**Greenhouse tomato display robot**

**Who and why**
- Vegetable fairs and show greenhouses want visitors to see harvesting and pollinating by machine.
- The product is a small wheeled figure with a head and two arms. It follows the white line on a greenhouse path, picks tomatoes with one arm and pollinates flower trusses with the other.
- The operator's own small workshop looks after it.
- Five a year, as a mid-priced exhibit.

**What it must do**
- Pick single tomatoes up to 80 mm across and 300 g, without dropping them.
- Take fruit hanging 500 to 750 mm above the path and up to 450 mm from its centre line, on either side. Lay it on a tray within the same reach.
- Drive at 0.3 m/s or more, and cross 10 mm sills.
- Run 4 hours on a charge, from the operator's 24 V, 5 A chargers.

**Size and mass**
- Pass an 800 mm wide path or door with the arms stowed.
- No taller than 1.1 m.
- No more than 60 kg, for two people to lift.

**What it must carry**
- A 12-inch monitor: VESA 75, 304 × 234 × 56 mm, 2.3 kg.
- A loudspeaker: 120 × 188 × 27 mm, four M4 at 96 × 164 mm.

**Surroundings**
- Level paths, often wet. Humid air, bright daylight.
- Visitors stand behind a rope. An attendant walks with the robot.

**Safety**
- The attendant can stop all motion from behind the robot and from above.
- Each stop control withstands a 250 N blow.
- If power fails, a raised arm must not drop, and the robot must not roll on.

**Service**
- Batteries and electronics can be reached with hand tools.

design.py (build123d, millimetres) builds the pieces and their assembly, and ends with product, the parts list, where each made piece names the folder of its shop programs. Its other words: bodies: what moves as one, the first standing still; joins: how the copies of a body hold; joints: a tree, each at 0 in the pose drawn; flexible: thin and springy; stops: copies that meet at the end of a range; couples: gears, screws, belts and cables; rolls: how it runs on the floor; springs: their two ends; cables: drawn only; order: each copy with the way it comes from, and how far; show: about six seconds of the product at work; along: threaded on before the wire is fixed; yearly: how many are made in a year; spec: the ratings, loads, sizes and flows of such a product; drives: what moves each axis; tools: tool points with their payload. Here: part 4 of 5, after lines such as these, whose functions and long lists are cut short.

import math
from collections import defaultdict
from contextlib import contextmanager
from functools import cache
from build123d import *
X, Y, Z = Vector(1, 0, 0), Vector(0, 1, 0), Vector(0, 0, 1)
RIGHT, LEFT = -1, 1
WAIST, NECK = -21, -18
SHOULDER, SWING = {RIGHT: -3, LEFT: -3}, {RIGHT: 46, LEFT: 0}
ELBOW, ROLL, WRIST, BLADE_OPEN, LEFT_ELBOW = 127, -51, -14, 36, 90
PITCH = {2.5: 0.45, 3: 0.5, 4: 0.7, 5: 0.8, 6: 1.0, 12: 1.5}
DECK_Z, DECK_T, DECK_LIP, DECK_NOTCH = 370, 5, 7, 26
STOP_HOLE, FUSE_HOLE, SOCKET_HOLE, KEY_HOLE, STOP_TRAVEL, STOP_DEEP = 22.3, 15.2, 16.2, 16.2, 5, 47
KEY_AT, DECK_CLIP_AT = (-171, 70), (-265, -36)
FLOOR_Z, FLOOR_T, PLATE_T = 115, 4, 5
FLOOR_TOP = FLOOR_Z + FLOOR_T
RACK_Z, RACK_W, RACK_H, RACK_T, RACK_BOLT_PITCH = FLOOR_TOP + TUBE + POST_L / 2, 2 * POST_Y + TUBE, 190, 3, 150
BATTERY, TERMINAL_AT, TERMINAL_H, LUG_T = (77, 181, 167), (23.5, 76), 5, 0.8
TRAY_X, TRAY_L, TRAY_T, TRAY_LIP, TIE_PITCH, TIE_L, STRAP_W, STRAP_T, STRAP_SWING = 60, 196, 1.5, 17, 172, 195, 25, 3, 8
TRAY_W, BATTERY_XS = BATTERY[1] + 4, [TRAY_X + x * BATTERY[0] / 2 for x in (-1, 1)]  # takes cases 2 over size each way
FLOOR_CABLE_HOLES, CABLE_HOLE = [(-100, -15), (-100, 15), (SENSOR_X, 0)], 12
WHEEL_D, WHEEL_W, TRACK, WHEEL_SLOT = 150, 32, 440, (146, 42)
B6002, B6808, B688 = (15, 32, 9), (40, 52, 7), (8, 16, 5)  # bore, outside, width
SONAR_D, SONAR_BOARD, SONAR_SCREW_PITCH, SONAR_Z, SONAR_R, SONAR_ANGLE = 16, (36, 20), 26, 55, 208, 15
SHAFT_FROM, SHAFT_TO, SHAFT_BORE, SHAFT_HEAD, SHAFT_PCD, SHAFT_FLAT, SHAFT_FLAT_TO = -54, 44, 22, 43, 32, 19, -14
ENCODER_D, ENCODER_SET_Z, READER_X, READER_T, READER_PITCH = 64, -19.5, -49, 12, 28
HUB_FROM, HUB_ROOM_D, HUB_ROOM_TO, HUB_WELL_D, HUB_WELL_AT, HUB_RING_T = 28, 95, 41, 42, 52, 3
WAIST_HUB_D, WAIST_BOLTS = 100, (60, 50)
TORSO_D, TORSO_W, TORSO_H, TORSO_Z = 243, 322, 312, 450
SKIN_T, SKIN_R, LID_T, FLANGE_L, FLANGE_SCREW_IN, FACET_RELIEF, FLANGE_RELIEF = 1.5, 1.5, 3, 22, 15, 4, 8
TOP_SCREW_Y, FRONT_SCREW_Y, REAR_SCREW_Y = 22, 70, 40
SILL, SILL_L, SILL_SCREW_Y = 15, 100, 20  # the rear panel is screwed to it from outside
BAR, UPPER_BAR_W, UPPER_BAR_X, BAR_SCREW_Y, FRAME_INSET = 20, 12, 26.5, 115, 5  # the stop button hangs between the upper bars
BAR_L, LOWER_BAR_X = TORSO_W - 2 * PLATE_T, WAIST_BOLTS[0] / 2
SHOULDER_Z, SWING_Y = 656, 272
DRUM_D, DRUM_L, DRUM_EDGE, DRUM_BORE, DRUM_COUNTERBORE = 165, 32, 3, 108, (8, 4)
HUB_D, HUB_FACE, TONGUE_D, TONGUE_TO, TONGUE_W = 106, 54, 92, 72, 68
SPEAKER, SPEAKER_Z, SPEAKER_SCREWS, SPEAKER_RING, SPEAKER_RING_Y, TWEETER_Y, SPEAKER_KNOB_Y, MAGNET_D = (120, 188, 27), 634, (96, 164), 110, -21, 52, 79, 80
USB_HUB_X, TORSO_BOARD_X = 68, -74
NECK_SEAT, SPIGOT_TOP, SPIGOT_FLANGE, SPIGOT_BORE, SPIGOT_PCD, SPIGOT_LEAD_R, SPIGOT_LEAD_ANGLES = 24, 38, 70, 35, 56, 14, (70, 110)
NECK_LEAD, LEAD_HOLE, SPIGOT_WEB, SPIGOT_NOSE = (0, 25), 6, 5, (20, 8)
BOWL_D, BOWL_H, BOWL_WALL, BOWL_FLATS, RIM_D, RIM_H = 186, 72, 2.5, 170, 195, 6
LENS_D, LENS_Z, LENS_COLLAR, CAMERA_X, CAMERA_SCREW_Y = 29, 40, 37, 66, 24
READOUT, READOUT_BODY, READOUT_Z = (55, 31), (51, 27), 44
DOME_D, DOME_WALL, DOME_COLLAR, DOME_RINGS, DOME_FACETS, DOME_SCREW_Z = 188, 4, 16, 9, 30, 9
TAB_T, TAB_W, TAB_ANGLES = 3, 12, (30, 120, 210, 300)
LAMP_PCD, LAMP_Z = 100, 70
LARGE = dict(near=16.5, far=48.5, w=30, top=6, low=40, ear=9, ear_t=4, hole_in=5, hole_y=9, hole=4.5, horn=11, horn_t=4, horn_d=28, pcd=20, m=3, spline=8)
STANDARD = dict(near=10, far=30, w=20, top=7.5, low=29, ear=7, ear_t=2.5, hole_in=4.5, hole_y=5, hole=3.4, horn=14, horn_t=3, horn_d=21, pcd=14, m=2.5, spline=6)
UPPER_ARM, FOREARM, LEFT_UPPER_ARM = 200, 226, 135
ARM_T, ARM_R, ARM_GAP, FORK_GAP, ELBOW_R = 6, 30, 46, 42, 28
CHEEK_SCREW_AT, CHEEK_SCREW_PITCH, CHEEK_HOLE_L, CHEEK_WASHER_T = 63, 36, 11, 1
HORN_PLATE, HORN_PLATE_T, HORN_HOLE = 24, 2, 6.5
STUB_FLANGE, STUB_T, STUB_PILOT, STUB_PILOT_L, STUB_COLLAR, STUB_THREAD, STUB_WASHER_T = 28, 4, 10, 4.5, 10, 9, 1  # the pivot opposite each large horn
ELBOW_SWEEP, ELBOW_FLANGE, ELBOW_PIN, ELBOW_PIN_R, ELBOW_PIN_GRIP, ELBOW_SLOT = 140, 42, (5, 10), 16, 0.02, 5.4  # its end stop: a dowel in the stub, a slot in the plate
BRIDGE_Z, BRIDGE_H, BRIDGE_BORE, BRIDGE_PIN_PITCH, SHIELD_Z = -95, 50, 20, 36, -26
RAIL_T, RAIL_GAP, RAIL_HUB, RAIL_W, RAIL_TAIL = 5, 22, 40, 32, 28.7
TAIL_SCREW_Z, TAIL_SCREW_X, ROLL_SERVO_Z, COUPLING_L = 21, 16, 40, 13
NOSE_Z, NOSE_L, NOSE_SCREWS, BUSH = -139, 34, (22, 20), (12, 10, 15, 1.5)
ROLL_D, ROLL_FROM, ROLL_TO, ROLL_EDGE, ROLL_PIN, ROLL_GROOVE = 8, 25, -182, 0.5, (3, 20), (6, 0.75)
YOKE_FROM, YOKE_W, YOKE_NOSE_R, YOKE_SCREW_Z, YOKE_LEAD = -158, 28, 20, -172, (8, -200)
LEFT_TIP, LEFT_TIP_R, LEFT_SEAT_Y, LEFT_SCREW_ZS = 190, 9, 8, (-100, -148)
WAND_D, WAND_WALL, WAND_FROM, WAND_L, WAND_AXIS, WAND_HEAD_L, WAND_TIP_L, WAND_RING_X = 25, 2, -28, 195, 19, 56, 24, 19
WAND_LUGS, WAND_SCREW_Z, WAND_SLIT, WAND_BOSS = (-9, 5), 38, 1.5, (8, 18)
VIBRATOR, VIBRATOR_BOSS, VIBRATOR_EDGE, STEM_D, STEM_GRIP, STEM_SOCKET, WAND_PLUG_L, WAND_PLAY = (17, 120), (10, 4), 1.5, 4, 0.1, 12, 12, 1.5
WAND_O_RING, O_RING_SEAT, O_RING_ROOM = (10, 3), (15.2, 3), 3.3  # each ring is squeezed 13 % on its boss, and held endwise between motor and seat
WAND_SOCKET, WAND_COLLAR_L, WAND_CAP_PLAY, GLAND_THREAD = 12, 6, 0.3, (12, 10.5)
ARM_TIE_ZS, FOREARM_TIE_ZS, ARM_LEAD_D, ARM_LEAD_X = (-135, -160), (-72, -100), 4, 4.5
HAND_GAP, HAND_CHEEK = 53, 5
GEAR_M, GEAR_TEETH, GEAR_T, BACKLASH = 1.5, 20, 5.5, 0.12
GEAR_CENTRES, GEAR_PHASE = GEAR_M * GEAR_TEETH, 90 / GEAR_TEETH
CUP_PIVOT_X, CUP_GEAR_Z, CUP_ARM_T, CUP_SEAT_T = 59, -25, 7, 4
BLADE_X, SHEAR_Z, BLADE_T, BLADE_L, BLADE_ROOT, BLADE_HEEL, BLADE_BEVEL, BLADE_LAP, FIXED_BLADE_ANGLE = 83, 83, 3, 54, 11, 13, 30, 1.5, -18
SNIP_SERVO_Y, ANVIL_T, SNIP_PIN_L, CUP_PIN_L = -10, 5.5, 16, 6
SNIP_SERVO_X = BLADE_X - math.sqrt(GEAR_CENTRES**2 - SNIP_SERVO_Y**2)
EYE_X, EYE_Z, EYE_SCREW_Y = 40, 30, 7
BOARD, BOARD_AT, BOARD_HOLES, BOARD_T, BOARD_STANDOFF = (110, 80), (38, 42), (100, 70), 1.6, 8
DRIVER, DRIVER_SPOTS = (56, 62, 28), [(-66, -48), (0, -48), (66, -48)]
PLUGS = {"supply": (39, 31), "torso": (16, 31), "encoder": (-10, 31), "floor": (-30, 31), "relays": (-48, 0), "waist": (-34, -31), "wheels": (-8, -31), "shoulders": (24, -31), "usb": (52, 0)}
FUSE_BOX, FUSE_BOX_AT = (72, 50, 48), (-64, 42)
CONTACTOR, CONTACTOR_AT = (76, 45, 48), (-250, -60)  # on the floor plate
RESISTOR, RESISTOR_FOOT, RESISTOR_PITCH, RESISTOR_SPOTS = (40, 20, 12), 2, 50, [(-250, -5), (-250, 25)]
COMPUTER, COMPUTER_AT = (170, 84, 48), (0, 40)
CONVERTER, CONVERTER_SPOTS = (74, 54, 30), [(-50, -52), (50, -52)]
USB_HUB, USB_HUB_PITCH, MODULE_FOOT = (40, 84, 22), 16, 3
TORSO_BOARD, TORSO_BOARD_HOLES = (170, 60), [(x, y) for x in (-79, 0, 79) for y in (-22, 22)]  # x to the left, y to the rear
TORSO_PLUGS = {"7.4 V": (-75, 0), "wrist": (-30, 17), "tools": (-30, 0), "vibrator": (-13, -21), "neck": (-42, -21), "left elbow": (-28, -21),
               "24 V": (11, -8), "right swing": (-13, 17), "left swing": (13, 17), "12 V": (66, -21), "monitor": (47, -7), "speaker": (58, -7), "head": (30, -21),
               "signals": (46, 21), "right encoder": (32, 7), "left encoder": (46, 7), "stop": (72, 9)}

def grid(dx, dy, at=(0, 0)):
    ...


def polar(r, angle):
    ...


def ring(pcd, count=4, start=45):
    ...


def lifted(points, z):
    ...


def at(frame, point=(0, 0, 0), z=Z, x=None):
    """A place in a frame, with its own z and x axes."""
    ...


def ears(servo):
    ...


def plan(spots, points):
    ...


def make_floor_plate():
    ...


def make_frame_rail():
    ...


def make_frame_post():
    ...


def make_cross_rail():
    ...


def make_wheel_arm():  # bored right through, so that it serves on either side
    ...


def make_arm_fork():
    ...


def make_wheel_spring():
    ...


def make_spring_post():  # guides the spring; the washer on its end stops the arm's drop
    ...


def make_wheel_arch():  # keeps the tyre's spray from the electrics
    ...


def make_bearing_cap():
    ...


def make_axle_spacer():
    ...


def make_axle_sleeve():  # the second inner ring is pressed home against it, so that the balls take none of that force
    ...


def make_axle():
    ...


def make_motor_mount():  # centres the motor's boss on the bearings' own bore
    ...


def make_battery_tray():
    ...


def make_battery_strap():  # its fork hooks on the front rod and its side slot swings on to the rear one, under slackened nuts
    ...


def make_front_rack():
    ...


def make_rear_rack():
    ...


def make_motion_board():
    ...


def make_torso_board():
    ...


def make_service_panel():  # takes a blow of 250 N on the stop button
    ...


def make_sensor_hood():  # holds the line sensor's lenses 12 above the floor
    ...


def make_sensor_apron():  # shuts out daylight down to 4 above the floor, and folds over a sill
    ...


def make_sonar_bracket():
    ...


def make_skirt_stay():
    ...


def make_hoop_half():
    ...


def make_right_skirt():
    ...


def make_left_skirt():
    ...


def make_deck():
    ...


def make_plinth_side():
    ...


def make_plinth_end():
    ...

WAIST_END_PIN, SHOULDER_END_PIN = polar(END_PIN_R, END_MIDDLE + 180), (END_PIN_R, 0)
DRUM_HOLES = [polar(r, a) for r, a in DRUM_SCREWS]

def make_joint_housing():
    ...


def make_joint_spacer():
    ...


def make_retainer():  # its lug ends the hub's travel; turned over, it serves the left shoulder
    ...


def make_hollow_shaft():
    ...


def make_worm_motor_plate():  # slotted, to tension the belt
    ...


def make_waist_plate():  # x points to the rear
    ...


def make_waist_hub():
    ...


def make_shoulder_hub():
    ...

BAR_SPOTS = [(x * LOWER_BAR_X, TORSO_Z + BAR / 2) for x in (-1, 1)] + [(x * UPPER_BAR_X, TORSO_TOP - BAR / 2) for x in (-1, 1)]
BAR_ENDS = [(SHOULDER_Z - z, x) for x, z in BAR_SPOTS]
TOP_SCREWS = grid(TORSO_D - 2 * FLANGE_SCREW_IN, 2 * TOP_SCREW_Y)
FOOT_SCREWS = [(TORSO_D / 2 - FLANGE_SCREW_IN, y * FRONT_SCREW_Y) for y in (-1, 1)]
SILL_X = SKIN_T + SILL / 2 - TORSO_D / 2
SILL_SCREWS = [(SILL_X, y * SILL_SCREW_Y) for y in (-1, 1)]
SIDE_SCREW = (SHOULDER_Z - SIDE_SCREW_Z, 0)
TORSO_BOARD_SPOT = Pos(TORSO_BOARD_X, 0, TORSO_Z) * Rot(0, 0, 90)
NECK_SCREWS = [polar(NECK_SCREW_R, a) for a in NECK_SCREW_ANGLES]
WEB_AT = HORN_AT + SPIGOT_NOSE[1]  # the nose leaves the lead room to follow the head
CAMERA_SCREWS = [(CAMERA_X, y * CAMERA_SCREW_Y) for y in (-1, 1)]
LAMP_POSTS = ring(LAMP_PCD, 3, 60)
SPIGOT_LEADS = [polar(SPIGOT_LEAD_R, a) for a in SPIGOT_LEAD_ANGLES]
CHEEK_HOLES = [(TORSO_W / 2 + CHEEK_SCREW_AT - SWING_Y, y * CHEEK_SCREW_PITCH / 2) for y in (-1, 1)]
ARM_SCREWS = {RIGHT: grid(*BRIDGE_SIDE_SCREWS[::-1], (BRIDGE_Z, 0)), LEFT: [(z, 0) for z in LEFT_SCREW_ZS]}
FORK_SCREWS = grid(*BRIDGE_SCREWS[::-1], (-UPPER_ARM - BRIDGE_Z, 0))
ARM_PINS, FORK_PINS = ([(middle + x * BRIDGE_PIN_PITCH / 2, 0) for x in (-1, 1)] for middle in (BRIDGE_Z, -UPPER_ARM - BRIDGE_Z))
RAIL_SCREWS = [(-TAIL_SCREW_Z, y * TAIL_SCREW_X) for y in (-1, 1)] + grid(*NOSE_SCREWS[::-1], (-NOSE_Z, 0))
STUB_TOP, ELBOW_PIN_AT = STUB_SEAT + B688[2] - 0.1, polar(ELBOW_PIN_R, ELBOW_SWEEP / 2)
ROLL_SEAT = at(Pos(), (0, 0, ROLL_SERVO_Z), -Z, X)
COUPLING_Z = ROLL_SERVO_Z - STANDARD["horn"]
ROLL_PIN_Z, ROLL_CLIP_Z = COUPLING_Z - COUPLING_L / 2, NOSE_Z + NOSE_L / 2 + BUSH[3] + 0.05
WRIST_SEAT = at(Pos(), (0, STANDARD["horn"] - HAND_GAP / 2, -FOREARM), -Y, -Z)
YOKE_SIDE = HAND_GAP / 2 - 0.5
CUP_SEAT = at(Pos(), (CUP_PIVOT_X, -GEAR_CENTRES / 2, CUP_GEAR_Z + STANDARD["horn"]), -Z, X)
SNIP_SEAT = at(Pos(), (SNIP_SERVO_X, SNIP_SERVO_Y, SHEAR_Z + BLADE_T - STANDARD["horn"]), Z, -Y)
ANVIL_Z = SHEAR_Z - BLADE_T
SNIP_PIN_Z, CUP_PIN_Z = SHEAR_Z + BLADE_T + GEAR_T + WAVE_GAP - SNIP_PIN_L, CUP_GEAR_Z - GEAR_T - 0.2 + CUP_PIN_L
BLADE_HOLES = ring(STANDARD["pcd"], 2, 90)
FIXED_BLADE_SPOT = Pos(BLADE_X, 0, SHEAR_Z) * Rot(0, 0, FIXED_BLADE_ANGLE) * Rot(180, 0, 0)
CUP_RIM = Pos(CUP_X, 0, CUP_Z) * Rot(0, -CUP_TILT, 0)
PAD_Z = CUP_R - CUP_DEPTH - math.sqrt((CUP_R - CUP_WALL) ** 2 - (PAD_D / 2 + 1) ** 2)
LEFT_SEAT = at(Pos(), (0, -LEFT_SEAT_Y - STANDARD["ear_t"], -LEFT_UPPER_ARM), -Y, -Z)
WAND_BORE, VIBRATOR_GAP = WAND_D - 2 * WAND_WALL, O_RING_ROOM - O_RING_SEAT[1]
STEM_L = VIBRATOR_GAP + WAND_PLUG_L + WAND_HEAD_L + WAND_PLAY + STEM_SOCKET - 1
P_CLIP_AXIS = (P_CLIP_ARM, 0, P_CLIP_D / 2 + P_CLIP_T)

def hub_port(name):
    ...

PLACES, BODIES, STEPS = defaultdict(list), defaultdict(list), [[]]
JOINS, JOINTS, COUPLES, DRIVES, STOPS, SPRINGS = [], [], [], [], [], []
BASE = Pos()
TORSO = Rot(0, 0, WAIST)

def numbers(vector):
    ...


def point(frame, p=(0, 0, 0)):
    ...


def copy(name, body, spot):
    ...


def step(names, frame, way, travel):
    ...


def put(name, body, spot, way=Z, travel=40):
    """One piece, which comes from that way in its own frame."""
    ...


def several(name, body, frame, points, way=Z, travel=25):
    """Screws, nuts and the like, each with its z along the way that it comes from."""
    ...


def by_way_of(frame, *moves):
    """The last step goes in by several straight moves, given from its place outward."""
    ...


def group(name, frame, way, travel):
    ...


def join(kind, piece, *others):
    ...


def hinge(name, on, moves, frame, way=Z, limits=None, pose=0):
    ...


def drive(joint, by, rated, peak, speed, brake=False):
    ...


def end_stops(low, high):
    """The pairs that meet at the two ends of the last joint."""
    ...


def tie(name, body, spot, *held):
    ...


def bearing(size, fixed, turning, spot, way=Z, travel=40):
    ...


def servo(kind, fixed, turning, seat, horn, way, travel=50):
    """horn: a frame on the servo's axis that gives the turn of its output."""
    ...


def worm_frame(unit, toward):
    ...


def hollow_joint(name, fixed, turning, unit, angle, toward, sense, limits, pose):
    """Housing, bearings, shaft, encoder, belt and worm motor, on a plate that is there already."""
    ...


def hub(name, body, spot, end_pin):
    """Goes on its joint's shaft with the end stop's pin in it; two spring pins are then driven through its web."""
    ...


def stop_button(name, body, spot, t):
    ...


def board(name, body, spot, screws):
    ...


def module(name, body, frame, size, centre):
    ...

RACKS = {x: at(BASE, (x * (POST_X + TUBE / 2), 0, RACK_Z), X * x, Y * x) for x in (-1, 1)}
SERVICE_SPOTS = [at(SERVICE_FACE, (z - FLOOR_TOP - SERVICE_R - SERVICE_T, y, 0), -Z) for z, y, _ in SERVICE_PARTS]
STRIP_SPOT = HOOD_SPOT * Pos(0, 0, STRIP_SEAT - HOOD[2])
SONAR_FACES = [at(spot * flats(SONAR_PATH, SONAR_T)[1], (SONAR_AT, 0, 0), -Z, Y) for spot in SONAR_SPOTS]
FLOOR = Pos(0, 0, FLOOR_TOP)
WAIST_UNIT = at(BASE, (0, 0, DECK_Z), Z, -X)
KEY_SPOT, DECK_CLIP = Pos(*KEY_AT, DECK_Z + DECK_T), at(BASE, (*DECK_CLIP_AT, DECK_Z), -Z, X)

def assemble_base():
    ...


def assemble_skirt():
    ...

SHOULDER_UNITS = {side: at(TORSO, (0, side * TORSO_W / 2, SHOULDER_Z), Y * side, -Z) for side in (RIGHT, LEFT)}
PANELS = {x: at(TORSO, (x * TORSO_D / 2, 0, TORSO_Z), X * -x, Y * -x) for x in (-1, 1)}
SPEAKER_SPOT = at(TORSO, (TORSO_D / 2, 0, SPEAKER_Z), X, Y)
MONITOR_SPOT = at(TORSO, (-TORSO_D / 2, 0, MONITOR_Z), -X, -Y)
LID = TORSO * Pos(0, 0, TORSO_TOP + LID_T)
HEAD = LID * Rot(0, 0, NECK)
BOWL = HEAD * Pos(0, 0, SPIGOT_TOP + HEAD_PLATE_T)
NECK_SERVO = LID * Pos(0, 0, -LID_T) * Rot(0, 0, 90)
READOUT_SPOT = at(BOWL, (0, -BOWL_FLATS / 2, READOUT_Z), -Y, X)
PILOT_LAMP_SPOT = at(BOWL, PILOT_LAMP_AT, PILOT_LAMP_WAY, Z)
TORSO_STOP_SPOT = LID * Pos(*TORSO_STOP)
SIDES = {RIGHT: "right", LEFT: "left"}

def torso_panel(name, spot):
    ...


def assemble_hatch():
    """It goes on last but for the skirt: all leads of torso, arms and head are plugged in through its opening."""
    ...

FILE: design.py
def assemble_torso_box():
    put("Torso floor", "torso", TORSO * Pos(0, 0, TORSO_Z - LID_T))
    for x, z in BAR_SPOTS[:2]:
        put("Lower bar", "torso", TORSO * Pos(x, 0, z) * Rot(0, 180, 0), -Z)
    several("Button screw M4x12", "torso", TORSO, lifted(grid(2 * LOWER_BAR_X, 2 * BAR_SCREW_Y), TORSO_Z - LID_T), -Z)
    put("Hatch sill", "torso", TORSO * Pos(SILL_X, 0, TORSO_Z + SILL / 2))
    several("Button screw M4x12", "torso", TORSO, lifted(SILL_SCREWS, TORSO_Z - LID_T), -Z)
    module("USB hub", "torso", TORSO * Pos(0, 0, TORSO_Z), USB_HUB, (USB_HUB_X, 0))
    board("Torso board", "torso", TORSO * TORSO_BOARD_SPOT, TORSO_BOARD_HOLES)
    for side, name in SIDES.items():
        unit = SHOULDER_UNITS[side]
        with group(f"{name} shoulder unit", unit, Z, 120):
            put("Shoulder plate", "torso", unit * Pos(0, 0, -PLATE_T))
            hollow_joint(f"{name} shoulder", "torso", f"{name} clevis", unit, -side * SHOULDER[side], side, -side, (-60, 120), SHOULDER[side])
        several("Countersunk screw M5x16", "torso", unit, lifted(BAR_ENDS[:2], 0))
    with group("front panel", TORSO, X, 100):
        panel = torso_panel("Front panel", PANELS[1])
        join("press", panel, *several("Clinch nut M4", "torso", PANELS[1], [(y * FRONT_SCREW_Y, SKIN_T, FLANGE_SCREW_IN) for y in (-1, 1)], Y, 10))
        step([copy("Speaker", "torso", SPEAKER_SPOT), copy("Speaker ring", "torso", SPEAKER_SPOT * Pos(0, SPEAKER_RING_Y, SPEAKER[2] - 2))], SPEAKER_SPOT, Z, 40)
        several("Screw M4x8", "torso", SPEAKER_SPOT, lifted(grid(*SPEAKER_SCREWS), -SKIN_T), -Z, 12)
    several("Button screw M4x8", "torso", TORSO, lifted(FOOT_SCREWS, TORSO_Z - LID_T), -Z)


def assemble_torso():
    with group("torso box", BASE, Z, 30):
        assemble_torso_box()
    several("Screw M6x35", "torso", TORSO, lifted(grid(*WAIST_BOLTS), TORSO_Z + BAR), Z, 340)
    for x, z in BAR_SPOTS[2:]:
        put("Upper bar", "torso", TORSO * Pos(x, 0, z))
    for unit in SHOULDER_UNITS.values():
        several("Countersunk screw M5x16", "torso", unit, lifted(BAR_ENDS[2:], 0))
    with group("neck", BASE, Z, 50):
        put("Torso lid", "torso", LID * Pos(0, 0, -LID_T))
        put("Lid grommet", "torso", LID * Pos(*NECK_LEAD, -LID_T), Z, 10)
        stop_button("torso", "torso", TORSO_STOP_SPOT, LID_T)
        pan = servo("Standard", "torso", "head", NECK_SERVO, HEAD, -Z)
        several("Washer M3", "torso", NECK_SERVO, lifted(ears(STANDARD), -STANDARD["ear_t"]), -Z, 35)
        several("Screw M3x6", "torso", NECK_SERVO, lifted(ears(STANDARD), -STANDARD["ear_t"] - 0.5), -Z, 35)
        with group("neck bearing", LID, Z, 40):  # while the neck is open below, a tube 48 x 3.5 backs the inner ring as the spigot is pressed in
            neck = put("Neck", "torso", LID)
            rings = bearing(6808, "torso", "head", LID * Pos(0, 0, NECK_SEAT))
            with group("spigot", HEAD, Z, 40):
                spigot = put("Head spigot", "head", HEAD)
                several("Spigot grommet", "head", HEAD, lifted(SPIGOT_LEADS, WEB_AT + SPIGOT_WEB), -Z, 10)
        several("Screw M3x10", "torso", LID, lifted(NECK_SCREWS, -LID_T), -Z)
        several("Screw M2.5x16", "head", HEAD, lifted(ring(STANDARD["pcd"]), WEB_AT + SPIGOT_WEB), Z, 35)
    several("Button screw M4x12", "torso", LID, lifted(grid(2 * UPPER_BAR_X, 2 * BAR_SCREW_Y), 0))
    several("Button screw M4x8", "torso", LID, lifted(TOP_SCREWS[2:], 0))
    join("press", neck, rings[0])
    join("press", spigot, rings[1])
    hinge("neck", "torso", "head", LID, Z, (-60, 60), NECK)
    drive("neck", pan, 1.5, 4.5, 90)
    for side, name in SIDES.items():
        unit = SHOULDER_UNITS[side]
        rotor = unit * Rot(0, 0, -side * SHOULDER[side])
        put("Side panel", "torso", unit, Z, 55)
        put("Button screw M4x8", "torso", unit * Pos(*SIDE_SCREW, SKIN_T))
        put("Shoulder drum", "torso", unit * Pos(0, 0, SKIN_T), Z, 55)
        several("Screw M4x35", "torso", unit, lifted(DRUM_HOLES, SKIN_T + DRUM_L - DRUM_COUNTERBORE[1]), Z, 45)
        hub("Shoulder hub", f"{name} clevis", rotor, SHOULDER_END_PIN)
        put("Hub ring", f"{name} clevis", rotor * Pos(0, 0, HUB_WELL_AT))
        several("Screw M4x20", f"{name} clevis", rotor, lifted(ring(SHAFT_PCD), HUB_WELL_AT + HUB_RING_T), Z, 40)


def assemble_head():
    put("Head plate", "head", HEAD * Pos(0, 0, SPIGOT_TOP))
    bowl = put("Head bowl", "head", BOWL)
    several("Screw M4x12", "head", BOWL, lifted(ring(SPIGOT_PCD), 3), Z, 80)
    put("Head camera", "head", BOWL * Pos(CAMERA_X, 0, LENS_Z))
    by_way_of(BOWL, -62 * X, 70 * Z)
    several("Tapping screw 2.9x9.5", "head", BOWL, lifted(CAMERA_SCREWS, LENS_Z - 17), Z, 65)
    readout = step([copy("Readout", "head", READOUT_SPOT), copy("Readout window", "head", READOUT_SPOT * Pos(0, 0, 1))], READOUT_SPOT, Z, 35)
    join("snap", readout[0], bowl)
    join("glue", *readout)  # bonded by its maker
    join("glue", bowl, put("Pilot lamp", "head", PILOT_LAMP_SPOT, Z, 15))
    put("Lamp", "head", BOWL * Pos(0, 0, LAMP_Z))
    several("Tapping screw 2.9x9.5", "head", BOWL, lifted(LAMP_POSTS, LAMP_Z + 2))
    put("Dome", "head", BOWL * Pos(0, 0, BOWL_H))
    for angle in TAB_ANGLES:
        several("Tapping screw 2.9x9.5", "head", BOWL * Rot(0, 0, angle), [(DOME_D / 2 + 0.2 + TAB_T, 0, BOWL_H + DOME_SCREW_Z)], X, 12)


CLEVIS = {side: TORSO * Pos(0, side * SWING_Y, SHOULDER_Z) * Rot(0, -SHOULDER[side], 0) for side in SIDES}
UPPER = {side: CLEVIS[side] * Rot(side * SWING[side], 0, 0) for side in SIDES}
FORE = UPPER[RIGHT] * Pos(0, 0, -UPPER_ARM) * Rot(0, -ELBOW, 0)
YOKE = FORE * Rot(0, 0, ROLL)
HAND = YOKE * Pos(0, 0, -FOREARM) * Rot(0, 90 - WRIST, 0)
ELBOW_SEAT = at(UPPER[RIGHT], (0, -FORK_GAP / 2 - ARM_T, -UPPER_ARM), Y, -Z)
WAND = at(UPPER[LEFT] * LEFT_SEAT * Pos(0, 0, STANDARD["horn"]) * Rot(0, 0, LEFT_ELBOW))
WAND_TUBE = at(WAND, (WAND_FROM, 0, WAND_AXIS), X)
WAND_NOSE = WAND_TUBE * Pos(0, 0, WAND_L)
VIBRATOR_SPOT, WAND_TIP_SPOT = WAND_NOSE * Pos(0, 0, -WAND_PLUG_L - VIBRATOR_GAP), WAND_NOSE * Pos(0, 0, WAND_HEAD_L + WAND_PLAY)
TAPPING_SHORT, TAPPING_LONG, BRIDGE_SCREW = "Tapping screw 2.9x9.5", "Tapping screw 2.9x13", "Tapping screw 2.9x16"


def large_servo(fixed, turning, seat, horn):
    unit = servo("Large", fixed, turning, seat, horn, -Z, 20)
    several("Button screw M4x16", fixed, seat, lifted(ears(LARGE), ARM_T))
    several("Lock nut M4", fixed, seat, lifted(ears(LARGE), -LARGE["ear_t"]), -Z, 45)
    return unit


def stub_plate(plate, pivot, body, spot, t, screw):
    """A plate with its stub, screwed on from behind through a horn plate."""
    with group(f"{body} stub", spot, Z, 40):
        piece, flange = put(plate, body, spot), put(pivot, body, spot * Pos(0, 0, t), Z, 10)
        if pivot == "Elbow stub":
            join("press", flange, put("Elbow stop pin", body, spot * Pos(*ELBOW_PIN_AT, t), Z, 15))
        put("Horn plate", body, spot * Pos(0, 0, -HORN_PLATE_T), -Z, 10)
        several(screw, body, spot, lifted(ring(LARGE["pcd"]), -HORN_PLATE_T), -Z)
    return piece


def idler(plate, fixed, turning, spot, name):
    """A plate with its bearing pressed in flush; a screw holds the inner ring against the stub's collar."""
    with group(name, spot, Z, 30):
        cheek = put(plate, fixed, spot)
        rings = bearing(688, fixed, turning, spot * Pos(0, 0, ARM_T - B688[2]), Z, 10)
    put("Washer M5", turning, spot * Pos(0, 0, ARM_T), Z, 10)
    put("Screw M5x8", turning, spot * Pos(0, 0, ARM_T + STUB_WASHER_T), Z, 15)
    join("press", cheek, rings[0])
    return cheek


def pin_to_bridge(plate, face, pins, screws):
    """face: the plate's outer face."""
    pins = several("Bridge pin", "right upper arm", face, lifted(pins, 0), Z, 20)
    for piece in (plate, "Arm bridge-1"):
        join("press", piece, *pins)
    several(BRIDGE_SCREW, "right upper arm", face, lifted(screws, 0))


def close_upper_arm(side, plates):
    """The swing servo and both side plates, on the bridge or bracket that is there."""
    name, arm = SIDES[side], UPPER[side]
    body, seat = f"{name} upper arm", at(arm, (-ARM_GAP / 2, 0, 0), -X, Z)

    def fasten(plate, face):
        if side == RIGHT:
            pin_to_bridge(plate, face, ARM_PINS, ARM_SCREWS[side])
        else:
            several(TAPPING_LONG, body, face, lifted(ARM_SCREWS[side], 0))

    with group(f"{name} swing servo", seat, Z, 60):
        plate = put(f"{plates} servo plate", body, seat)
        unit = large_servo(body, f"{name} clevis", seat, at(CLEVIS[side], z=-X, x=Y * side))
    fasten(plate, seat * Pos(0, 0, ARM_T))
    front = at(arm, (ARM_GAP / 2, 0, 0), X, Z)
    fasten(stub_plate(f"{plates} idler plate", "Swing stub", body, front, ARM_T, "Screw M3x12"), front * Pos(0, 0, ARM_T))
    hinge(f"{name} swing", f"{name} clevis", body, CLEVIS[side], X * side, (0, 80), SWING[side])
    drive(f"{name} swing", unit, 8, 20, 45)


@contextmanager
def in_clevis(side):
    name = SIDES[side]
    clevis, arm = f"{name} clevis", f"{name} upper arm"
    rear, front = (at(CLEVIS[side], (x * TONGUE_W / 2, 0, 0), X * x, Y * side) for x in (-1, 1))

    def fasten(cheek):
        several("Wide washer M4", clevis, cheek, lifted(CHEEK_HOLES, ARM_T), Z, 10)
        several("Screw M4x16", clevis, cheek, lifted(CHEEK_HOLES, ARM_T + CHEEK_WASHER_T), Z, 20)

    put("Horn cheek", clevis, rear, Z, 20)
    fasten(rear)
    with group(f"{name} arm", CLEVIS[side], Y * side, 150):
        yield
    put("Horn plate", clevis, rear * Pos(0, 0, ARM_T), Z, 10)
    several("Screw M3x12", clevis, rear, lifted(ring(LARGE["pcd"]), ARM_T + HORN_PLATE_T))
    idler("Idler cheek", clevis, arm, front, f"{name} idler cheek")
    fasten(front)

def assemble_hand():
    s, spot = STANDARD, lambda x, y, z, angle: HAND * Pos(x, y, z) * Rot(0, 0, angle + GEAR_PHASE)
    frame = put("Hand frame", "hand", HAND)
    join("press", frame, put("Insert M3", "hand", HAND * Pos(BLADE_X, 0, SNIP_PIN_Z), Z, 15))
    join("press", frame, put("Insert M3", "hand", at(HAND, (CUP_PIVOT_X, GEAR_CENTRES / 2, CUP_PIN_Z), -Z), Z, 15))
    put("Blade", "hand", HAND * FIXED_BLADE_SPOT, -Z, 15)
    several("Screw M2.5x8", "hand", HAND, lifted(plan([FIXED_BLADE_SPOT], BLADE_HOLES), ANVIL_Z - ANVIL_T), -Z, 12)
    eye = at(HAND, (EYE_X, 0, EYE_Z), X, Y)
    put("Hand camera", "hand", eye, Z, 50)
    several("Screw M2.5x10", "hand", eye, [(x * EYE_SCREW_Y, 0, -6) for x in (-1, 1)], -Z, 15)

    opening = FIXED_BLADE_ANGLE + BLADE_OPEN
    driven = opening + 90
    driving = 2 * math.degrees(math.asin(-SNIP_SERVO_Y / GEAR_CENTRES)) - driven
    snip = servo("Standard", "hand", "scissors pinion", HAND * SNIP_SEAT, HAND * Rot(0, 0, driving - 45), Z)
    several(TAPPING_SHORT, "hand", HAND * SNIP_SEAT, lifted(ears(s), 0))
    blade = HAND * Pos(BLADE_X, 0, SHEAR_Z) * Rot(0, 0, opening)
    with group("moving blade", HAND, Z, 15):
        put("Blade", "blade", blade)
        wheel = put("Hand gear", "blade", spot(BLADE_X, 0, SHEAR_Z + BLADE_T, driven))
        several("Screw M2.5x8", "blade", blade, lifted(BLADE_HOLES, BLADE_T + GEAR_T))
    put("Wave washer M4", "hand", blade * Pos(0, 0, BLADE_T + GEAR_T + 0.1), Z, 10)
    put("Shoulder screw 4x16", "hand", HAND * Pos(BLADE_X, 0, SNIP_PIN_Z))
    pinion = put("Hand gear", "scissors pinion", spot(SNIP_SERVO_X, SNIP_SERVO_Y, SHEAR_Z + BLADE_T, driving), Z, 15)
    several("Screw M2.5x8", "scissors pinion", HAND * Pos(SNIP_SERVO_X, SNIP_SERVO_Y, 0), lifted(ring(s["pcd"], 2, driving), SHEAR_Z + BLADE_T + GEAR_T))
    hinge("scissors", "hand", "scissors pinion", HAND * SNIP_SEAT, -Z, (0, 45), BLADE_OPEN)
    hinge("blade", "hand", "blade", blade, Z, (0, 45), BLADE_OPEN)
    COUPLES.append({"follows": "blade", "drive": "scissors", "ratio": 1, "between": [wheel, pinion]})
    drive("scissors", snip, 1.5, 4.5, 90)  # the servo's torque limit is set to 1.2 N m: 40 N on a stalk at mid-blade

    grip = servo("Standard", "hand", "right cup", HAND * CUP_SEAT, HAND * Rot(0, 0, 45), Z)
    several(TAPPING_SHORT, "hand", HAND * CUP_SEAT, lifted(ears(s), 0))
    gears = {}
    for side, name in SIDES.items():
        body, y = f"{name} cup", side * GEAR_CENTRES / 2
        gear = spot(CUP_PIVOT_X, y, CUP_GEAR_Z - GEAR_T, 0 if side == RIGHT else 90)
        gears[side] = put("Hand gear", body, gear)
        by_way_of(HAND, -6 * Z, 45 * X)
        hinge(body, "hand", body, gear, Z * side, (0, 35))
    put("Shoulder screw 4x6", "hand", at(HAND, (CUP_PIVOT_X, GEAR_CENTRES / 2, CUP_PIN_Z), -Z))
    for side, name in SIDES.items():
        body, y = f"{name} cup", side * GEAR_CENTRES / 2
        with group(body, HAND, -Z, 45):
            shell = put(f"{name.title()} cup shell", body, HAND)
            join("glue", shell, put("Cup pad", body, HAND * CUP_RIM * Pos(0, 0, PAD_Z) * Rot(0, 0, 90 - 90 * side)))
        several("Screw M2.5x12" if side == RIGHT else "Screw M2.5x8", body, HAND * Pos(CUP_PIVOT_X, y, 0), lifted(ring(s["pcd"], 2, 0), CUP_GEAR_Z - GEAR_T - CUP_SEAT_T), -Z)
    COUPLES.append({"follows": "left cup", "drive": "right cup", "ratio": 1, "between": [gears[LEFT], gears[RIGHT]]})
    drive("right cup", grip, 1.5, 4.5, 90)  # the servo's torque limit is set to 0.9 N m while it shuts: 8 N a shell on the fruit


def assemble_right_arm():
    s, arm = STANDARD, UPPER[RIGHT]
    outer, inner = (at(FORE, (0, y, 0), Y, -Z) for y in (-RAIL_GAP / 2 - RAIL_T, RAIL_GAP / 2))
    plate = put("Elbow servo plate", "right upper arm", ELBOW_SEAT)
    flex = large_servo("right upper arm", "forearm", ELBOW_SEAT, outer)
    put("Arm bridge", "right upper arm", arm * Pos(0, 0, BRIDGE_Z), Y)
    pin_to_bridge(plate, ELBOW_SEAT * Rot(180, 0, 0), FORK_PINS, FORK_SCREWS)
    with group("forearm", FORE, Y, 40):
        put("Tail block", "forearm", FORE)
        twist = servo("Standard", "forearm", "wrist yoke", FORE * ROLL_SEAT, YOKE * Rot(0, 0, 45), -Z)
        several(TAPPING_SHORT, "forearm", FORE * ROLL_SEAT, lifted(ears(s), -s["ear_t"]), -Z, 35)
        coupling = YOKE * Pos(0, 0, COUPLING_Z - COUPLING_L)
        with group("roll shaft", FORE, -Z, 25):
            shaft, collar = put("Roll shaft", "wrist yoke", YOKE), put("Roll coupling", "wrist yoke", coupling)
            join("press", put("Roll pin", "wrist yoke", at(YOKE, (ROLL_PIN[1] / 2, 0, ROLL_PIN_Z), X), Z, 25), shaft, collar)
            join("snap", put("E-clip", "wrist yoke", YOKE * Pos(0, 0, ROLL_CLIP_Z), -X, 12), shaft)
        several("Screw M2.5x16", "wrist yoke", coupling, lifted(ring(s["pcd"], 2, 90), 0), -Z)
        with group("nose", FORE, -Z, 70):
            nose = put("Nose block", "forearm", FORE * Pos(0, 0, NOSE_Z))
            for way in (-1, 1):
                join("glue", nose, put("Bush", "forearm", at(FORE, (0, 0, NOSE_Z + way * NOSE_L / 2), Z * way), Z, 15))
        put("Forearm horn rail", "forearm", outer, -Z)
        several(TAPPING_LONG, "forearm", outer, lifted(RAIL_SCREWS, 0), -Z)
    put("Horn plate", "forearm", outer * Pos(0, 0, RAIL_T), Y, 40)
    several("Screw M3x10", "forearm", outer, lifted(ring(LARGE["pcd"]), RAIL_T + HORN_PLATE_T), Z, 35)
    rail = stub_plate("Forearm idler rail", "Elbow stub", "forearm", inner, RAIL_T, "Screw M3x10")
    several(TAPPING_LONG, "forearm", inner, lifted(RAIL_SCREWS, RAIL_T))
    fork = ELBOW_SEAT * Pos(0, 0, ARM_T + FORK_GAP)
    plate = idler("Elbow idler plate", "right upper arm", "forearm", fork, "elbow idler")
    pin_to_bridge(plate, fork * Pos(0, 0, ARM_T), FORK_PINS, FORK_SCREWS)
    close_upper_arm(RIGHT, "Upper arm")
    with group("wrist", YOKE, -Z, 35):
        yoke = put("Wrist yoke", "wrist yoke", YOKE)
        join("press", yoke, put("Insert M3", "wrist yoke", at(YOKE, (0, YOKE_SIDE, -FOREARM), Y), Z, 10))
        tilt = servo("Standard", "wrist yoke", "hand", YOKE * WRIST_SEAT, HAND, Z)
        several(TAPPING_SHORT, "wrist yoke", YOKE * WRIST_SEAT, lifted(ears(s), 0))
    several("Screw M3x20", "wrist yoke", YOKE, [(YOKE_W / 2, 0, YOKE_SCREW_Z)], X, 25)
    with group("hand", HAND, X, 50):
        assemble_hand()
    several("Screw M2.5x8", "hand", HAND, [(x, -HAND_GAP / 2 - HAND_CHEEK, z) for x, z in ring(s["pcd"])], -Y)
    put("Shoulder screw 4x6", "wrist yoke", at(YOKE, (0, YOKE_SIDE, -FOREARM), Y))
    for z in ARM_TIE_ZS:
        tie("Arm cable tie", "right upper arm", arm * Pos(0, FORK_GAP / 2 + ARM_T, z), plate)
    for z in FOREARM_TIE_ZS:
        tie("Forearm cable tie", "forearm", FORE * Pos(0, RAIL_GAP / 2 + RAIL_T, z), rail)
    hinge("elbow", "right upper arm", "forearm", FORE, -Y, (0, ELBOW_SWEEP), ELBOW)
    end_stops(*[["Elbow stop pin-1", plate]] * 2)  # under power the controller halts 2 degrees short of them
    hinge("forearm roll", "forearm", "wrist yoke", FORE, Z, (-90, 90), ROLL)
    hinge("wrist", "wrist yoke", "hand", HAND, -Y, (-90, 90), WRIST)
    drive("elbow", flex, 8, 20, 60)
    drive("forearm roll", twist, 1.5, 4.5, 90)
    drive("wrist", tilt, 1.5, 4.5, 90)


def assemble_left_arm():
    seat = UPPER[LEFT] * LEFT_SEAT
    put("Left elbow bracket", "left upper arm", UPPER[LEFT])
    flex = servo("Standard", "left upper arm", "wand", seat, WAND, Z)
    several(TAPPING_SHORT, "left upper arm", seat, lifted(ears(STANDARD), 0))
    close_upper_arm(LEFT, "Left arm")
    clamp = put("Wand clamp", "wand", WAND, Z, 15)
    several("Screw M2.5x8", "wand", WAND, lifted(ring(STANDARD["pcd"]), 4))
    with group("wand", WAND, X, 90):
        head = put("Wand head", "wand", WAND_NOSE)
        tube = put("Wand tube", "wand", WAND_TUBE, -Z, 20)
        with group("vibrator", WAND_TUBE, -Z, WAND_L + STEM_L):  # it floats between two O-rings, and its stem shakes only the tip
            motor = put("Vibrator", "wand", VIBRATOR_SPOT)
            rings = [put("O-ring", "wand", VIBRATOR_SPOT * Pos(0, 0, z + way * O_RING_ROOM / 2), Z * way, STEM_L) for z, way in ((0, 1), (-VIBRATOR[1], -1))]
        cap = put("Wand cap", "wand", WAND_TUBE, -Z, 70)
        put("Cable gland", "wand", at(WAND_TUBE, (0, 0, -WAND_COLLAR_L), -Z), Z, 15)
        join("glue", head, tube)
        join("press", motor, *rings, put("Wand tip", "wand", WAND_TIP_SPOT))
        join("press", head, rings[0])
        join("press", cap, rings[1])
    put(TAPPING_LONG, "wand", WAND * Pos(-WAND_RING_X, 0, WAND_AXIS + WAND_BOSS[1]), Z, 15)
    several(TAPPING_LONG, "wand", WAND, [(WAND_RING_X, WAND_LUGS[1], WAND_SCREW_Z)], Y, 15)
    join("clamp", clamp, tube)
    hinge("left elbow", "left upper arm", "wand", WAND, Z, (0, 120), LEFT_ELBOW)
    drive("left elbow", flex, 1.5, 4.5, 60)


def assemble():
    assemble_base()
    assemble_torso()
    with in_clevis(RIGHT):
        assemble_right_arm()
    with in_clevis(LEFT):
        assemble_left_arm()
    assemble_head()
    assemble_hatch()
    assemble_skirt()



RED, BLACK, GREY, PALE, ORANGE = "red plastic", "black plastic", "grey plastic", "white plastic", "#d9713a plastic"
FRONT, REAR = (RACKS[x] * Pos(0, 0, RACK_T) for x in (1, -1))


def cable(d, finish, *way):
    """The way is corners, each on the body and in the frame named last; they are rounded to 3.3 diameters."""
    body, frame, corners = "base", BASE, []
    for item in way:
        if isinstance(item, str):
            body = item
        elif isinstance(item, Location):
            frame = item
        else:
            corners.append((body, (frame * Pos(*item)).position))
    runs = [(b[1] - a[1]).normalized() for a, b in zip(corners, corners[1:])]
    through = [(*corners[0], runs[0])]
    for (body, corner), before, after in zip(corners[1:], runs, runs[1:]):
        reach = max(3.3 * d * math.tan(math.radians(before.get_angle(after)) / 2), 1)
        if (corner - before * reach - through[-1][1]).dot(before) > 2:
            through.append((body, corner - before * reach, before))
        through.append((body, corner + after * reach, after))
    if (corners[-1][1] - through[-1][1]).dot(runs[-1]) < 2:
        through.pop()
    through.append((*corners[-1], runs[-1]))
    return {"d": d, "finish": finish, "through": [[body, numbers(p), numbers(run)] for body, p, run in through]}


def out_of(frame, x, y, z, to):
    """Leaves a terminal along the frame's z."""
    return frame, (x, y, z), (x, y, to)


def into(frame, x, y, z, start):
    return frame, (x, y, start), (x, y, z)


def strip_of(frame, size, centre, along):
    return frame, centre[0] + along, centre[1] + size[1] / 2 - 5, size[2]


def plug(name):
    return REAR, BOARD_AT[0] + PLUGS[name][0], BOARD_AT[1] + PLUGS[name][1], BOARD_STANDOFF + BOARD_T


def socket(name):
    return TORSO * TORSO_BOARD_SPOT, *TORSO_PLUGS[name], BOARD_STANDOFF + BOARD_T


def port(name):
    return TORSO * Pos(USB_HUB_X, 0, TORSO_Z), *hub_port(name), USB_HUB[2] - 1


def base_cables():
    top = FLOOR_TOP + TRAY_T + BATTERY[2] + TERMINAL_H + LUG_T / 2
    minus, plus = BATTERY_XS[0] + TERMINAL_AT[0], BATTERY_XS[1] - TERMINAL_AT[0]
    lug = TERMINAL_AT[1] + 5
    stop, fuse, charge = SERVICE_SPOTS
    ways = ("servos", "logic", "minus", "key", "plus", "charge", "stop", "24 V", "drives", "coil", "board")
    bus = {name: strip_of(REAR, FUSE_BOX, FUSE_BOX_AT, (k - 5) * 5.8) for k, name in enumerate(ways)}
    ways = ("7.4 V in", "7.4 V out", "7.4 V brake", "24 V out", "24 V in", "24 V brake", "drives brake", "drives in", "coil", "drives out")
    pole = {name: strip_of(FLOOR, CONTACTOR, CONTACTOR_AT, (k - 4.5) * 7) for k, name in enumerate(ways)}
    brakes = {"7.4 V brake": RESISTOR_SPOTS[0], "24 V brake": RESISTOR_SPOTS[1], "drives brake": RESISTOR_SPOTS[1]}
    clip_x, _, clip_z = point(DECK_CLIP, P_CLIP_AXIS)
    waist, wheels, shoulders = ([strip_of(REAR, DRIVER, spot, (k - 2) * 10) for k in range(5)] for spot in DRIVER_SPOTS)
    logic, servos = ([strip_of(FRONT, CONVERTER, spot, (k - 1.5) * 16) for k in range(4)] for spot in CONVERTER_SPOTS)
    computer = [strip_of(FRONT, COMPUTER, COMPUTER_AT, along) for along in (-70, -50, 30)]
    motor = worm_frame(WAIST_UNIT, -1)

    def up_the_waist(angle, over, r=7, under=304):
        """Six cables lie round the thickest."""
        x, y = polar(r, angle)
        return BASE, (x, y, under), (x, y, 350), "torso", (x, y, 420), (x, y, TORSO_Z + over)

    def to_shoulder(side):
        return TORSO, (-111, side * 74, 520), worm_frame(SHOULDER_UNITS[side], side), (-111, 0, -19), (-94, 0, -19)

    return [
        cable(4.5, RED, (plus, lug, top), (plus, 135, top), (plus, 135, 190), (-230, 135, 190), *into(fuse, 0, 2.6, -40, -62)),
        cable(4.5, RED, *out_of(fuse, 0, -2.6, -40, -75), *into(*bus["plus"], 95)),
        cable(4.5, BLACK, (minus, lug, top), (minus, 105, top), (minus, 133, 320), (-253, 133, 320), *into(*bus["minus"], 90)),
        cable(5, BLACK, *out_of(charge, 0, 0, -20, -70), *into(*bus["charge"], 108)),
        cable(4, GREY, *out_of(stop, 0, 0, -STOP_DEEP, -STOP_DEEP - 17), *into(*bus["stop"], 101)),
        cable(5, GREY, *out_of(BASE, *KEY_AT, DECK_Z + DECK_T - 24, 333), (-238, KEY_AT[1], 339), *into(*bus["key"], 75)),
        cable(5, RED, *out_of(*bus["drives"], 85), *into(*pole["drives in"], 130)),
        cable(5.5, RED, *out_of(*bus["24 V"], 93), *into(*pole["24 V in"], 120)),
        cable(7, RED, *out_of(*servos[2], 92), BASE, (250, -151, 135), (130, -151, 123), (-235, -151, 123), (-275, -120, 205), *into(*pole["7.4 V in"], 86)),
        *[cable(3, BLACK, *out_of(FLOOR, pole[name][1], y, RESISTOR[2], 64), *into(*pole[name], 64)) for name, (_, y) in brakes.items()],
        cable(4, GREY, *out_of(*bus["coil"], 76), *into(*pole["coil"], 125)),
        cable(4.5, GREY, *out_of(*plug("relays"), 66), *into(*bus["board"], 66)),
        cable(5, RED, *out_of(*pole["drives out"], 62), *into(*shoulders[0], 61)),
        cable(5, RED, *out_of(*shoulders[1], 48), *into(*wheels[4], 48)),
        cable(5, RED, *out_of(*wheels[0], 48), *into(*waist[3], 48)),
        cable(5, BLACK, *out_of(*bus["logic"], 98), BASE, (-261, 143, 160), (230, 143, 160), (230, 0, 160), *into(*logic[3], 67)),
        cable(5, RED, *out_of(*bus["servos"], 106), BASE, (-266, 151, 150), (215, 151, 170), *into(*servos[3], 52)),
        cable(4, BLACK, *out_of(*logic[1], 72), *into(*computer[1], 72)),
        cable(4, BLACK, *out_of(*logic[0], 55), BASE, (218, -133, 212), (205, -133, 352), (-60, -133, 352), (-213, -133, 290), *into(*plug("supply"), 50)),
        cable(4, GREY, *out_of(*computer[0], 68), BASE, (231, -140, 352), (-60, -140, 352), (-198, -140, 270), *into(*plug("usb"), 35)),
        cable(3.5, GREY, *out_of(*plug("waist"), 56), *into(*waist[2], 56)),
        cable(4, GREY, *out_of(*plug("wheels"), 60), *into(*wheels[2], 60)),
        cable(3.5, GREY, *out_of(*plug("shoulders"), 50), *into(*shoulders[2], 50)),
        *[cable(5, BLACK, *out_of(*wheels[2 - side], 72), BASE, (-235, y, 141), (x, y, 141), (x, y, 55), f"{SIDES[side]} wheel arm", (-45, y, WHEEL_D / 2), (-16, y, WHEEL_D / 2))
          for side, (x, y) in zip(SIDES, FLOOR_CABLE_HOLES)],
        cable(4, BLACK, motor, (-94, 0, -19), (-125, 0, -19), BASE, (-94, 128, 228), (-213, 128, 228), *into(*waist[0], 50)),
        cable(3.5, GREY, WAIST_UNIT, (READER_X - 8, 0, -11), (READER_X - 30, 0, -11), BASE, (79, -70, 341), (79, -126, 341), (-205, -126, 341), (-205, -26, 345), *into(*plug("encoder"), 42)),
        cable(4.5, GREY, *out_of(STRIP_SPOT, 0, 0, 0, 122), BASE, (182, -140, 132), (130, -140, 122), (-180, -140, 122), (-250, -140, 160), (-250, -135, 300), *into(*plug("floor"), 87)),
        *[cable(3, GREY, *out_of(STRIP_SPOT, 2.5, side * 3.5, 0, SONAR_Z - STRIP_SPOT.position.Z), BASE, (250, side * 12, SONAR_Z), *into(face, 0, 0, 0, -25)) for side, face in zip(SIDES, SONAR_FACES)],
        cable(7, RED, *out_of(*pole["7.4 V out"], 110), BASE, (-280, 60, 245), (-180, 162, 285), (0, 162, 295), *up_the_waist(0, 55, 0, 295), *into(*socket("7.4 V"), 55)),
        cable(4.5, BLACK, *out_of(*logic[2], 80), BASE, (238, -147, 250), (200, -147, 336), (40, -147, 336), (40, -90, 304), (40, -20, 304), *up_the_waist(0, 48), *into(*socket("12 V"), 48)),
        cable(4.5, GREY, *out_of(*computer[2], 80), BASE, (243, 150, 330), (30, 155, 304), (30, 52, 304), *up_the_waist(60, 62), *into(*port("computer"), 62)),
        cable(5.5, RED, *out_of(*pole["24 V out"], 130), BASE, (clip_x, -70, 310), (clip_x, -70, clip_z), (clip_x, 150, clip_z), (-40, 150, 304), (-30, 52, 304), *up_the_waist(120, 44), *into(*socket("24 V"), 44)),
        cable(4, BLACK, *out_of(*shoulders[3], 60), BASE, (-223, -146, 240), (-70, -146, 300), (-45, -90, 304), (-36, -24, 304), *up_the_waist(180, 70), *to_shoulder(LEFT)),
        cable(4, BLACK, *out_of(*shoulders[4], 52), BASE, (-215, -152, 240), (-56, -152, 304), (-24, -48, 304), *up_the_waist(240, 70), *to_shoulder(RIGHT)),
        cable(5, GREY, *out_of(*plug("torso"), 62), BASE, (-225, -150, 322), (0, -150, 316), (6, -55, 304), *up_the_waist(300, 82), *into(*socket("signals"), 82)),
    ]


def torso_cables():
    def up_the_neck(k):
        x, lead = NECK_LEAD[0] + 2.1 - 3.8 * k, SPIGOT_LEADS[k]
        return LID, (x, NECK_LEAD[1], -40), (x, NECK_LEAD[1], 1), "head", HEAD, (*lead, WEB_AT - 3), (*lead, 45)

    found = [
        cable(4, BLACK, "torso", *out_of(*socket("speaker"), 36), TORSO, (-40, 30, 545), (70, 12, 560), *into(SPEAKER_SPOT, 8, SPEAKER_RING_Y - 25, -30, -48)),
        cable(3.5, GREY, "torso", *out_of(*port("speaker"), 70), *into(SPEAKER_SPOT, 20, SPEAKER_RING_Y - 25, -30, -48)),
        cable(4, BLACK, "torso", *out_of(*socket("monitor"), 110), *into(MONITOR_SPOT, -18, 0, 0, -45)),
        cable(6, BLACK, "torso", *out_of(*port("monitor"), 95), *into(MONITOR_SPOT, 10, 0, 0, -110)),
        cable(4, ORANGE, "torso", *out_of(*socket("neck"), 120), TORSO, (0, -20, 690), *into(NECK_SERVO, -20, 0, -STANDARD["low"], -45)),
        cable(4, GREY, "torso", *out_of(*socket("stop"), 40), TORSO, (-104, 108, 530), (-85, 115, 660), TORSO_STOP_SPOT, (-45, -5, -38), (-19, -5, -38)),
        cable(4, GREY, "torso", *out_of(*socket("head"), 160), *up_the_neck(1), *into(BOWL, -6, 0, LAMP_Z, 45)),
        cable(3, GREY, "torso", *out_of(*port("head camera"), 90), TORSO, (40, 10, 680), *up_the_neck(0), *into(BOWL * at(Pos(), (CAMERA_X, 0, LENS_Z), -X), 0, 0, 12, 50)),
        cable(4, BLACK, "head", *out_of(BOWL, 0, -15, LAMP_Z, READOUT_Z), READOUT_SPOT, (0, 0, -18)),
        cable(2, BLACK, "head", *out_of(BOWL, 10, 20, LAMP_Z, 62), (50, 30, 62), *into(PILOT_LAMP_SPOT, 0, 0, -10, -22)),
    ]
    for side, unit in SHOULDER_UNITS.items():
        found.append(cable(3.5, GREY, "torso", *out_of(*socket(f"{SIDES[side]} encoder"), 190), unit, (READER_X, side * 45, -70), (READER_X, side * 45, -11), (READER_X, side * 18, -11)))
    return found


def arm_cables():
    right, left, low = UPPER[RIGHT], UPPER[LEFT], STANDARD["low"]
    plate, rail, tail = FORK_GAP / 2 + ARM_T + ARM_LEAD_D / 2, RAIL_GAP / 2 + RAIL_T + ARM_LEAD_D / 2, -STANDARD["far"]
    flank, (lead_y, lead_z) = STANDARD["w"] / 2, YOKE_LEAD

    def through_shoulder(side, start, x, z):
        """From its socket, with slack that pays out as the arm swings, through the hollow shaft and down out of the hub."""
        y = TORSO_W / 2
        return ("torso", *out_of(*start, SHOULDER_Z - TORSO_Z + z + 20), TORSO, (x, side * (60 + 1.5 * x), SHOULDER_Z + z), (x, side * (y - 45), SHOULDER_Z + z),
                f"{SIDES[side]} clevis", CLEVIS[side], (x, side * (y + 30 - SWING_Y), z), (x, side * (y + 78 - SWING_Y), z))

    def down_the_arm(x):
        """A hanging loop from the hub, then under both ties."""
        return (x, 31, -85), "right upper arm", right, (x, 62, -98), (x, plate, ARM_TIE_ZS[0] + 14), (x, plate, ARM_TIE_ZS[1] - 12)

    def along_the_forearm(x):
        return (x, rail, FOREARM_TIE_ZS[0] + 14), (x, rail, FOREARM_TIE_ZS[1] - 12)

    return [
        cable(4, PALE, *through_shoulder(RIGHT, socket("right swing"), 0, 6), "right upper arm", right, (0, 38, -40), (0, LARGE["w"] / 2, -40)),
        cable(4, BLACK, "right upper arm", right, (8, 0, -LARGE["far"]), (0, 0, -68), (0, 0, -127), (32, -2, -127), (32, -36, -127), (32, -50, -160), (LARGE["w"] / 2, -50, -160)),
        cable(4, PALE, *through_shoulder(RIGHT, socket("wrist"), -6, 0), *down_the_arm(-ARM_LEAD_X), (-36, 42, -205), "forearm", FORE, (-46, 36, 62), (-46, 4, 62), (tail, 4, 62)),
        cable(3, PALE, *through_shoulder(RIGHT, port("hand camera"), 6, 0), *down_the_arm(ARM_LEAD_X), (-4, 60, -212), "forearm", FORE, (-6, 56, -25), *along_the_forearm(ARM_LEAD_X), (6, 24, -140),
              "wrist yoke", YOKE, (4, 40, -172), (0, 37, -205), "hand", HAND, (4, 37, 14), (16, 34, EYE_Z), (20, 0, EYE_Z), (EYE_X, 0, EYE_Z)),
        cable(4, PALE, "forearm", FORE, (tail, -4, 62), (-47, -4, 62), (-47, 6, 10), (-24, rail, -36), *along_the_forearm(-ARM_LEAD_X), (0, 32, -124), (27, 16, -136),
              "wrist yoke", YOKE, (26, 14, -165), (28, lead_y, lead_z), (flank, lead_y, lead_z)),
        cable(4, ORANGE, *through_shoulder(RIGHT, socket("tools"), 0, -6), *down_the_arm(0), (-12, 52, -216), "forearm", FORE, (-12, 46, -22), *along_the_forearm(0), (6, 38, -126), (34, 14, -134),
              "wrist yoke", YOKE, (35, 4, -168), (28, -20, -190), (10, -38, -192), "hand", HAND, (2, -39, 12), (16, -37, EYE_Z + 20), (18, 0, EYE_Z + 20), (SNIP_SERVO_X - flank, 0, EYE_Z + 20)),
        cable(4, ORANGE, "hand", HAND, (SNIP_SERVO_X + flank, -14, 48), (79, -14, 48), (77, -40, 32), (60, -40, 12), (60, -GEAR_CENTRES / 2 - flank, 12)),
        cable(4, PALE, *through_shoulder(LEFT, socket("left swing"), 6, 0), "left upper arm", left, (6, -33, -40), (6, -LARGE["w"] / 2, -40)),
        cable(4, PALE, *through_shoulder(LEFT, socket("left elbow"), 1, 6), "left upper arm", left, (1, -31, -74), (1, 36, -74), (1, 36, -115), (1, low - LEFT_SEAT_Y - STANDARD["ear_t"], -115)),
        cable(6, PALE, *through_shoulder(LEFT, socket("vibrator"), -5, 0), "left upper arm", left, (-5, -28, -62), (-105, -30, -62), "wand", WAND_TUBE, (0, 0, -75), VIBRATOR_SPOT, (0, 0, -VIBRATOR[1] - VIBRATOR_BOSS[1])),
    ]


def cables():
    return base_cables() + torso_cables() + arm_cables()


# ---------------------------------------------------------------- the product

AL, SHEET, STEEL, ACETAL, NYLON = "aluminium 6061-T6", "aluminium 5052-H32", "mild steel S235", "acetal (POM)", "PA12"
WHITE, WHITE_PAINT, CREAM, IVORY, GLOSS_BLACK, BLUE = "#f6f6f4 plastic", "#f0f1f4 paint", "#efecd2 plastic", "#f3f0e6 plastic", "#0c0c0f plastic", "#2f7fd6 plastic"
MIRROR = "chrome"  # polished stainless steel, not plated
WHEEL_MOTOR = "planetary gear motor 42 mm, 24 V, 60 rpm, 5 N m at 2.8 A, 10 N m peak, keyed shaft, with Hall encoder"
WORM_MOTOR = "worm gear motor 24 V, 100:1, self-locking, 23 rpm at 3 N m and 1.5 A, 6 N m peak, 64 x 44, keyed shaft 10 mm"
LARGE_SERVO = "large serial-bus servo 65 x 30, 24 V, 270 deg, steel gears 350:1, 8 N m rated, 20 N m stall, with round horn"
STANDARD_SERVO = "standard serial-bus servo 40 x 20, 7.4 V, 270 deg, steel gears 250:1, 1.5 N m rated, 4.5 N m stall, with round horn"
WHEEL = "drive wheel 150 x 32, rubber on aluminium, bore 15 with keyway"
CASTOR = "swivel castor, top plate 77 x 67 for M6, 75 x 25 polyurethane, 75 kg"
AXLE_BEARING = "sealed ball bearing 6002-2RS, 15 x 32 x 9"
IDLER_BEARING = "sealed ball bearing 688-2RS, 8 x 16 x 5"
THIN_BEARING = "sealed ball bearing 6808-2RS, 40 x 52 x 7"
ENCODER = "magnetic encoder ring and reader 64, bore 40, absolute, 5 V"
STOP = "mushroom stop switch, red head 40, barrel M22, twist release, clip-on contacts 2 NC"
KEY_SWITCH = "key switch 16 mm, two poles, off, on and sprung start, 24 V 5 A"
MONITOR = "LCD monitor 12 inch, HDMI, 12 V 12 W, VESA 75"
LOUDSPEAKER = "active loudspeaker with USB input, 12 V 10 W, 120 x 188"
VOLTMETER = "LED panel voltmeter 55 x 31, snap-in, 24 V"
STANDARDS = {"Screw": "ISO4762", "Button screw": "ISO7380", "Countersunk screw": "ISO10642", "Set screw": "ISO4026", "Tapping screw": "TAPPING"}


def made(name, material, finish):
    return {name: {"folder": name.lower().replace(" ", "_"), "material": material, "finish": finish}}


def tapped(points, d, run, pitch=None, male=False):
    return [{"male": male, "d": d, "pitch": pitch or PITCH[d], "from": numbers(p), "to": numbers(Vector(p) + run)} for p in points]


def bought(name, material, finish, grams, threads=()):
    return {"bought": name, "material": material, "finish": finish, "grams": grams} | ({"threads": threads} if threads else {})


def standoff(m, length, stud, finish, grams):
    deep = min(3 * m, length - 2)
    foot = tapped([(0, 0, 0)], m, -stud * Z, male=True) if stud else tapped([(0, 0, 0)], m, deep * Z)
    name = f"male-female hexagon standoff M{m} x {length} + {stud}" if stud else f"hexagon standoff M{m} x {length}, female-female"
    return bought(name, "brass" if finish == "brass" else "steel", finish, grams, foot + tapped([(0, 0, length)], m, -deep * Z))


def horn_threads(servo):
    return tapped(lifted(ring(servo["pcd"]), servo["horn"]), servo["m"], -servo["horn_t"] * Z)

def copies(name, piece):
    return [spot * piece for spot in PLACES[name]]


assemble()

if __name__ == "__main__":
    assembly = Compound(children=[
        *copies("Floor plate", make_floor_plate()),  # Floor plate
        *copies("Frame rail", make_frame_rail()),  # Frame rail
        *copies("Frame post", make_frame_post()),  # Frame post
        *copies("Cross rail", make_cross_rail()),  # Cross rail
        *copies("Wheel arm", make_wheel_arm()),  # Wheel arm
        *copies("Arm fork", make_arm_fork()),  # Arm fork
        *copies("Wheel spring", make_wheel_spring()),  # Wheel spring
        *copies("Spring post", make_spring_post()),  # Spring post
        *copies("Wheel arch", make_wheel_arch()),  # Wheel arch
        *copies("Bearing cap", make_bearing_cap()),  # Bearing cap
        *copies("Axle spacer", make_axle_spacer()),  # Axle spacer
        *copies("Axle sleeve", make_axle_sleeve()),  # Axle sleeve
        *copies("Axle", make_axle()),  # Axle
        *copies("Motor mount", make_motor_mount()),  # Motor mount
        *copies("Battery tray", make_battery_tray()),  # Battery tray
        *copies("Battery strap", make_battery_strap()),  # Battery strap
        *copies("Front rack", make_front_rack()),  # Front rack
        *copies("Rear rack", make_rear_rack()),  # Rear rack
        *copies("Motion board", make_motion_board()),  # Motion board
        *copies("Torso board", make_torso_board()),  # Torso board
        *copies("Service panel", make_service_panel()),  # Service panel
        *copies("Sensor hood", make_sensor_hood()),  # Sensor hood
        *copies("Sensor apron", make_sensor_apron()),  # Sensor apron
        *copies("Sonar bracket", make_sonar_bracket()),  # Sonar bracket
        *copies("Skirt stay", make_skirt_stay()),  # Skirt stay
        *copies("Hoop half", make_hoop_half()),  # Hoop half
        *copies("Right skirt", make_right_skirt()),  # Right skirt
        *copies("Left skirt", make_left_skirt()),  # Left skirt
        *copies("Deck", make_deck()),  # Deck
        *copies("Plinth side", make_plinth_side()),  # Plinth side
        *copies("Plinth end", make_plinth_end()),  # Plinth end
        *copies("Joint housing", make_joint_housing()),  # Joint housing
        *copies("Joint spacer", make_joint_spacer()),  # Joint spacer
        *copies("Retainer", make_retainer()),  # Retainer
        *copies("Hollow shaft", make_hollow_shaft()),  # Hollow shaft
        *copies("Worm motor plate", make_worm_motor_plate()),  # Worm motor plate
        *copies("Waist plate", make_waist_plate()),  # Waist plate
        *copies("Waist hub", make_waist_hub()),  # Waist hub
        *copies("Shoulder hub", make_shoulder_hub()),  # Shoulder hub
